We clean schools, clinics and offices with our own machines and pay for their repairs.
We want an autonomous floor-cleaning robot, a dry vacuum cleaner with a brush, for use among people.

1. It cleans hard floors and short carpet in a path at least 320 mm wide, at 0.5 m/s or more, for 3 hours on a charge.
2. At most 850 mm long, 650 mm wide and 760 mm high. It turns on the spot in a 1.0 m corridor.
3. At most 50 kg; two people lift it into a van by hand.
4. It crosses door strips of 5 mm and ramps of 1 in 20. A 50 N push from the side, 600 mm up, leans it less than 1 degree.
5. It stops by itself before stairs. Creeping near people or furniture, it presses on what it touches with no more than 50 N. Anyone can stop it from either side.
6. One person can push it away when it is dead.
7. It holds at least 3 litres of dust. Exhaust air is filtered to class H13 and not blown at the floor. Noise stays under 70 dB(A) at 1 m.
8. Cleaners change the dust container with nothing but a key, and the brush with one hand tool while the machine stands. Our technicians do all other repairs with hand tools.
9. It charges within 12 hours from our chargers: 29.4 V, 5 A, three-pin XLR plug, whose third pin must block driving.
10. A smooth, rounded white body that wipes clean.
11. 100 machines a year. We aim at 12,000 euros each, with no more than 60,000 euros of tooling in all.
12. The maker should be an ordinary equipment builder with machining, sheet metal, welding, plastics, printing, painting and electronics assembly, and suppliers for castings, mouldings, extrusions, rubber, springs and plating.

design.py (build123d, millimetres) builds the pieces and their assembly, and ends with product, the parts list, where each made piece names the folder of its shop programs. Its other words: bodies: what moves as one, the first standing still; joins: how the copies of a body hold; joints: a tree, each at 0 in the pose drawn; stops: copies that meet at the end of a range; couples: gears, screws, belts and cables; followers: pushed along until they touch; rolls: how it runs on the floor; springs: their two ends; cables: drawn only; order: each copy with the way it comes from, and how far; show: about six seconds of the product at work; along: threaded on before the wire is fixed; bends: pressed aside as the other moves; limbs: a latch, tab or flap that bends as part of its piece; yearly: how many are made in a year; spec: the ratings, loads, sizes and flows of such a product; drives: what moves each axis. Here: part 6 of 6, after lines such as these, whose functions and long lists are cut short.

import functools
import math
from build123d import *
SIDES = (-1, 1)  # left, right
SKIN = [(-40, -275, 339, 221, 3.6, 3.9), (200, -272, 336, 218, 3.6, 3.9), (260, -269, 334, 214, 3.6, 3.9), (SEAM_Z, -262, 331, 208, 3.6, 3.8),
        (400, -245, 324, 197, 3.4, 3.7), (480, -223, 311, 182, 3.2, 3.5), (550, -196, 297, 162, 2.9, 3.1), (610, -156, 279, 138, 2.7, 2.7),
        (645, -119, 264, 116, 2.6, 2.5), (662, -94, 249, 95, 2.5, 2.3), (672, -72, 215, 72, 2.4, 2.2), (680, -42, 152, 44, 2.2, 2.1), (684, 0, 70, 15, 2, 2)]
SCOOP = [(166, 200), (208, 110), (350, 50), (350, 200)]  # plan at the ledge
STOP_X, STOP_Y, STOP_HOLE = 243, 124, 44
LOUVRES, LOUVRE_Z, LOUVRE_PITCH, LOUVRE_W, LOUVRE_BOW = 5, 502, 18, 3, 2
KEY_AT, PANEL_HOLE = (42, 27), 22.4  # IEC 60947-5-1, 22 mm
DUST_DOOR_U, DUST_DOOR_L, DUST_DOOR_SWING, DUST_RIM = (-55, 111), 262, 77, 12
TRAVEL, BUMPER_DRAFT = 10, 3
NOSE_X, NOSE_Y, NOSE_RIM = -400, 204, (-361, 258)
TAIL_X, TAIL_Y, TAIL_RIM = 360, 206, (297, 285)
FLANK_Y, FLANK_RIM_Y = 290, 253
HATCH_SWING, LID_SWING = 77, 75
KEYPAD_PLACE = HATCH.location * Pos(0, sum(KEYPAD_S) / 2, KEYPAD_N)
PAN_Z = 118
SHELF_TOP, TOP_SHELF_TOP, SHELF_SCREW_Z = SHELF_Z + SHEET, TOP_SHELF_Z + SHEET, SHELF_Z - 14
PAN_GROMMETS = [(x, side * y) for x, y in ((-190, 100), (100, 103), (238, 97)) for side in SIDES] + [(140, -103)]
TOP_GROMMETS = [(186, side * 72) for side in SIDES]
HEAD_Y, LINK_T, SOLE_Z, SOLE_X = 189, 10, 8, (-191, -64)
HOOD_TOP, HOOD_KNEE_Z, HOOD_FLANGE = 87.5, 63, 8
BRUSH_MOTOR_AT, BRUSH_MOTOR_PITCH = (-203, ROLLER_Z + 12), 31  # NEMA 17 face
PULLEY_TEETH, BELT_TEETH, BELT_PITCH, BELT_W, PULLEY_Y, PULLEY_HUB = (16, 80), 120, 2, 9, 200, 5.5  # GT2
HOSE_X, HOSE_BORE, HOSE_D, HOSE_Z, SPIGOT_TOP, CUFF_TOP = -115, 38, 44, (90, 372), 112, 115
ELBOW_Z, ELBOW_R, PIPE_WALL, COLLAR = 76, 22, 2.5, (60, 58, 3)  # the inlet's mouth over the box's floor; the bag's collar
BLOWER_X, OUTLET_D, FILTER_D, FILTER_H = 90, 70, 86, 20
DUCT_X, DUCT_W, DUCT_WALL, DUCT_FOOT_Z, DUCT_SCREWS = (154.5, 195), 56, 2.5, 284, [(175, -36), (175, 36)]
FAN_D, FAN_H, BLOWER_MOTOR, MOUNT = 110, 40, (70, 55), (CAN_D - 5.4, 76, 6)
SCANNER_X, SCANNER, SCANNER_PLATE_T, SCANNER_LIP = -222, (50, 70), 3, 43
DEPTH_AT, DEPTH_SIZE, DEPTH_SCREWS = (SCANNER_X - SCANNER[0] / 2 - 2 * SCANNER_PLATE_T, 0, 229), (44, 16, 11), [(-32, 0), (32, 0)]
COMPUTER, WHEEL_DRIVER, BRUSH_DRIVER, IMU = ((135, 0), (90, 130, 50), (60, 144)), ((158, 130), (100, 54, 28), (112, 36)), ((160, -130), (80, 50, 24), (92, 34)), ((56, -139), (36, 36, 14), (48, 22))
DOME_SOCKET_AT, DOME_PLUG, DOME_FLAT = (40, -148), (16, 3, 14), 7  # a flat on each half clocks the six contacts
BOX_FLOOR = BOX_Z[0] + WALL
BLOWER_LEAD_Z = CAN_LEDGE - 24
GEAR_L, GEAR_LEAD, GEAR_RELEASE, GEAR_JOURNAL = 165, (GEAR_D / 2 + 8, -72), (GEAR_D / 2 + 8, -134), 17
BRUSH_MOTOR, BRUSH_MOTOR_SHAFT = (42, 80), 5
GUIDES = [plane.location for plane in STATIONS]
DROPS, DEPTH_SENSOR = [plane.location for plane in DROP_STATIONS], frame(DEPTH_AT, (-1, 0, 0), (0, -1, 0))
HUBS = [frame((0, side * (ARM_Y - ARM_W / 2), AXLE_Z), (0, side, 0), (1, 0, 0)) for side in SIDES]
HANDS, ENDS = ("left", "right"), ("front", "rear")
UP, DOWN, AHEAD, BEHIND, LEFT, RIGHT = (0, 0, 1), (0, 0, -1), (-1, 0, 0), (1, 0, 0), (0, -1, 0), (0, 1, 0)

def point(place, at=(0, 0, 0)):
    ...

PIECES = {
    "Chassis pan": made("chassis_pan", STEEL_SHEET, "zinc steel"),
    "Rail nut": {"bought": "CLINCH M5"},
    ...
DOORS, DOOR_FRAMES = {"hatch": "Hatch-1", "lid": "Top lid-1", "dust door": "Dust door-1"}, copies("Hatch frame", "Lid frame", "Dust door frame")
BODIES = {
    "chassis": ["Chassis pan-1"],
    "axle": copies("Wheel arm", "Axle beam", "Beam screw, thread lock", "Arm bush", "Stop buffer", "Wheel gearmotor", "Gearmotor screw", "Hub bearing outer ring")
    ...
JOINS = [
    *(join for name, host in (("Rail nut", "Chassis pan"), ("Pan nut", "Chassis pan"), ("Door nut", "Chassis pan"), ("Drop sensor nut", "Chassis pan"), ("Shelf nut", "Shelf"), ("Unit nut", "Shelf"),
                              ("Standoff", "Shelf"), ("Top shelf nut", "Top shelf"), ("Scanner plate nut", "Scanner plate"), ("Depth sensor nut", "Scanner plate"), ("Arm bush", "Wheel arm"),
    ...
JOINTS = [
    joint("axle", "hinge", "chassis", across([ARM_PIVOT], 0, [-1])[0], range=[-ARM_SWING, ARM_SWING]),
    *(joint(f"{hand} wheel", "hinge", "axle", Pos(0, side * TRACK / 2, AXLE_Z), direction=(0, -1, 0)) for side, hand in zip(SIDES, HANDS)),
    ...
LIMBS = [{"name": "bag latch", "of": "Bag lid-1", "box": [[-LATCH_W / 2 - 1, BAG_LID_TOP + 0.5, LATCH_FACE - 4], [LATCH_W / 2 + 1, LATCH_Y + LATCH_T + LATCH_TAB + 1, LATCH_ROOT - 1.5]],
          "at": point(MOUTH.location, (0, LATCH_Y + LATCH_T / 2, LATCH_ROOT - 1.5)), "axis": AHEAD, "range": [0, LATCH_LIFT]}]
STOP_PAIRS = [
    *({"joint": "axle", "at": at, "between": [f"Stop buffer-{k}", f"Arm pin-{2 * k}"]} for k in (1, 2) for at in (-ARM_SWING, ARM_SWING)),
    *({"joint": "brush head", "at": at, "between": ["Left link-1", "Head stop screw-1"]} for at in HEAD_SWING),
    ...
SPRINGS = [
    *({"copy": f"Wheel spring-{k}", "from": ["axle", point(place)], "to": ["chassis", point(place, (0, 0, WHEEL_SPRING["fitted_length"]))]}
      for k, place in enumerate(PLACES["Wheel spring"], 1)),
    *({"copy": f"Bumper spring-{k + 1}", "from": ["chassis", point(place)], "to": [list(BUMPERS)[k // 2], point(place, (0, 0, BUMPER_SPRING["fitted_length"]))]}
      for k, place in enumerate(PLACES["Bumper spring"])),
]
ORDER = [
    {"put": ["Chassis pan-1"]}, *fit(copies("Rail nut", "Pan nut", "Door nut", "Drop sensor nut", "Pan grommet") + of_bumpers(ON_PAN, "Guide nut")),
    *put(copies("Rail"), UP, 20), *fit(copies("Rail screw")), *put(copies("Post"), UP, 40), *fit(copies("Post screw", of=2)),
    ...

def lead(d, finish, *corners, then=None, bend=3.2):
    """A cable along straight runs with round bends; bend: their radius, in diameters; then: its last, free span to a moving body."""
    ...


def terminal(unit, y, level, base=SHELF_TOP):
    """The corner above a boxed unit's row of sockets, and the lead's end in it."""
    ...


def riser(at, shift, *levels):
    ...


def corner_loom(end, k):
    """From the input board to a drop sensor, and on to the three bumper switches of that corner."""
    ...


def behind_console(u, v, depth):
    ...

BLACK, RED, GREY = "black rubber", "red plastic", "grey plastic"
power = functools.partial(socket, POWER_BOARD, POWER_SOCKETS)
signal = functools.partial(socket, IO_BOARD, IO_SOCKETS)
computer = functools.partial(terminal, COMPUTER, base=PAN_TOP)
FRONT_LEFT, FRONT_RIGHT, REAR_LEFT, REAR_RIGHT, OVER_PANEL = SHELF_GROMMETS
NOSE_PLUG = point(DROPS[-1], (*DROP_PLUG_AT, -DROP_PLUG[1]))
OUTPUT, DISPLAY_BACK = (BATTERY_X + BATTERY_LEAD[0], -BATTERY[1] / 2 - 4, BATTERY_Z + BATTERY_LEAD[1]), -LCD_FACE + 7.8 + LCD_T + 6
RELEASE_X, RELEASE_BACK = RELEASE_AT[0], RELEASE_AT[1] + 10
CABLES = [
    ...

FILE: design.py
    *(lead(5, BLACK, (RELEASE_X + 3 * side, RELEASE_BACK, 149), *riser(PAN_GROMMETS[-1], (3.5 * side, 0), 149, PAN_Z - 4),
           then=["axle", point(hub, (GEAR_RELEASE[0], 0, GEAR_RELEASE[1])), AHEAD], bend=6) for side, hub in zip(SIDES, HUBS)),  # Bowden cables to the brakes
    lead(6, RED, *power("blower", BLOWER_LEAD_Z), (9, -70, BLOWER_LEAD_Z), (9, 0, BLOWER_LEAD_Z), (BLOWER_X - BLOWER_MOTOR[0] / 2, 0, BLOWER_LEAD_Z)),
    lead(7, RED, *power("wheels", 322), (-24, -100, 322), (-24, 70, 322), *terminal(WHEEL_DRIVER, -18, 322)),
    lead(5, RED, *power("brush", 322), *terminal(BRUSH_DRIVER, 16, 322)),
    lead(4, RED, *power("computer", 332), (60, -90, 332), *riser(REAR_LEFT, (-8, 0), 332, 204), *computer(-52, 204)),
    *(lead(7, BLACK, *terminal(WHEEL_DRIVER, y, z)[::-1], *over, *riser(grommet_at, (4, 0), z, 182), *riser(PAN_GROMMETS[2 + k], (0, 0), 182, PAN_Z - 4),
           then=["axle", point(HUBS[k], (GEAR_LEAD[0], 0, GEAR_LEAD[1])), AHEAD])
      for k, (y, z, over, grommet_at) in enumerate(((10, 344, [(212, 50, 344), (212, -20, 344)], REAR_LEFT), (-4, 330, [], REAR_RIGHT)))),
    lead(5, BLACK, *terminal(BRUSH_DRIVER, -2, 340)[::-1], *riser(FRONT_LEFT, (-6, 4), 340, 180), (-165, -50, 170), *riser(PAN_GROMMETS[1], (3, -2), 150, 92), (-203, -20, 92),
         then=["brush head", [BRUSH_MOTOR_AT[0], BRUSH_MOTOR[1] - HEAD_Y, BRUSH_MOTOR_AT[1]], [0, -1, 0]]),
    *(lead(4, BLACK, *power(f"{hand} stop", 368), (4, side * 88, 368), (150, side * 88, 368), *riser(TOP_GROMMETS[k], (0, 0), 368, 416), (STOP_X, side * 72, 416), (STOP_X, side * (STOP_Y - 19), 416))
      for k, (side, hand) in enumerate(zip(SIDES, HANDS))),
    lead(4, GREY, *power("logic", 300), *signal("logic", 300)[::-1]),
    lead(4, GREY, *signal("computer", 352), (40, 104, 352), *riser(REAR_RIGHT, (-8, 0), 340, 204), *computer(40, 204)),
    lead(3.5, GREY, *terminal(WHEEL_DRIVER, 19, 312)[::-1], *riser(REAR_RIGHT, (-2, -8), 312, 214), *computer(24, 214)),
    lead(3.5, GREY, *terminal(BRUSH_DRIVER, -16, 312)[::-1], *riser(REAR_LEFT, (-2, 8), 312, 214), *computer(-24, 214)),
    lead(3, GREY, *terminal(IMU, 0, 304)[::-1], *riser(REAR_LEFT, (-6, -7), 304, 222), *computer(-38, 222)),
    lead(4, GREY, (SCANNER_X + 15, SCANNER[0] / 2, 246), (SCANNER_X + 15, 80, 246), (-140, 134, 212), *computer(134, 212)[:1], *computer(54, 212)),
    lead(3, GREY, *(point(DEPTH_SENSOR, (u, v, 5)) for u, v in ((0, DEPTH_SIZE[1] / 2), (0, 22), (-76, 22))), (-140, 127, 205), *computer(127, 205)[:1], *computer(47, 205)),
    lead(4, GREY, *signal("dome", 346), (-12, -100, 346), *riser(DOME_SOCKET_AT, (-2, 0), 346, TOP_SHELF_TOP - 13)),
    lead(2.5, GREY, *power("key", 352), *riser(DOME_SOCKET_AT, (3, 0), 352, TOP_SHELF_TOP - 13)),
    lead(4, GREY, *riser(DOME_SOCKET_AT, (0, 0), TOP_SHELF_TOP + DOME_PLUG[2], 530), behind_console(-20, 31, 62), behind_console(-20, 31, DISPLAY_BACK)),
    lead(2.5, GREY, behind_console(-12, 36, DISPLAY_BACK), behind_console(-12, 36, 44), behind_console(*KEY_AT, 44), behind_console(*KEY_AT, 32)),
    lead(3, GREY, behind_console(-44, 31, DISPLAY_BACK), behind_console(-44, 31, 50), (-90, 0, 531), point(KEYPAD_PLACE, (0, 0, -20)), point(KEYPAD_PLACE)),
    *(cable for end in range(2) for k in range(2) for cable in corner_loom(end, k)),
    lead(3, GREY, *signal("nose", 310), *riser(FRONT_RIGHT, (0, -4), 310, 185), *riser(PAN_GROMMETS[1], (-3, -4), 165, 104), (NOSE_PLUG[0] + 18, 60, 104), (NOSE_PLUG[0] + 18, 0, NOSE_PLUG[2]), NOSE_PLUG),
]

product = {
    "name": "Autonomous floor-cleaning robot",
    "yearly": 100,
    "pieces": PIECES,
    "bodies": BODIES,
    "joins": JOINS,
    "joints": JOINTS,
    "stops": STOP_PAIRS,
    "springs": SPRINGS,
    "limbs": LIMBS,
    "couples": [{"follows": "brush rotor", "drive": "brush", "ratio": PULLEY_TEETH[1] / PULLEY_TEETH[0], "between": ["Motor pulley-1", "Roller pulley-1"], "belt": "Brush belt-1"}],
    "followers": [{"joint": f"switch {k}", "between": [f"Switch plunger-{k}", f"Guide bar-{k}"], "toward": 1} for k in range(1, len(GUIDES) + 1)]
                 + [{"joint": f"{name} detent", "between": [f"Detent ball-{k}", copy], "toward": 1} for k, (name, copy) in enumerate(DOORS.items(), 1)],
    # The hose is one piece with its cuff, and stretches as the head floats
    "bends": [["Suction hose-1", copy] for copy in ("Hose spigot-1", "Hose cuff-1", "Hose clip-1")],
    "rolls": {"along": AHEAD, "wheels": [[f"{hand} wheel", f"Tyre-{k}"] for k, hand in enumerate(HANDS, 1)] + [[f"{end} castor wheel", f"Castor wheel-{k}"] for k, end in enumerate(ENDS, 1)]},
    "drives": [
        *({"joint": f"{hand} wheel", "by": [f"Wheel gearmotor-{k}", f"Gearmotor shaft-{k}"], "rated": 6, "peak": 12, "speed": 450, "brake": True} for k, hand in enumerate(HANDS, 1)),
        {"joint": "brush", "by": ["Brush motor-1", "Brush motor shaft-1"], "rated": 0.6, "peak": 0.9, "speed": 3600},
        {"joint": "blower", "by": ["Blower-1", "Blower impeller-1"], "rated": 0.08, "peak": 0.12, "speed": 108000},
    ],
    "cables": CABLES,
    "order": ORDER,
    "show": [
        {"light": True, "seconds": 0.5},
        {"move": {"roll": 500, "brush": 1440, "blower": 3600}, "seconds": 2.5, "steady": True},
        {"move": {"front bumper": TRAVEL}, "seconds": 0.4},
        {"move": {"roll": 0, "front bumper": 0, "brush": 2880, "blower": 7200}, "seconds": 2, "steady": True},
        {"move": {"door lock": 90}, "seconds": 0.3},
        {"move": {"hatch": HATCH_SWING, "lid": LID_SWING, "dust door": DUST_DOOR_SWING}, "seconds": 0.7},
        {"move": {"hatch": 0, "lid": 0, "dust door": 0}, "seconds": 0.7},
        {"move": {"door lock": 0}, "seconds": 0.3},
    ],
    # The watts are the mean draw: blower 200, brush 45, wheels 30, brakes and relays 12, computer and sensors 28. Three hours take 83% of the pack's 1134 Wh.
    "spec": {"size": [TAIL_X - NOSE_X, 2 * FLANK_Y, SKIN[-1][0]], "grams": 45000, "volts": 25.2, "watts": 315, "run_hours": 3,
             "flows": [{"of": "air", "bar": 0.1, "in": [HOSE_X, 0, HOOD_TOP], "out": [HOSE_X + ELBOW_R, 0, BOX_FLOOR + ELBOW_Z], "bore": 30},
                       {"of": "air", "bar": 0.005, "in": [DUCT_X[0], 0, BLOWER_LEAD_Z], "out": [SCOOP[1][0] + 30, 0, LOUVRE_Z + 2 * LOUVRE_PITCH], "bore": 28}]},
}
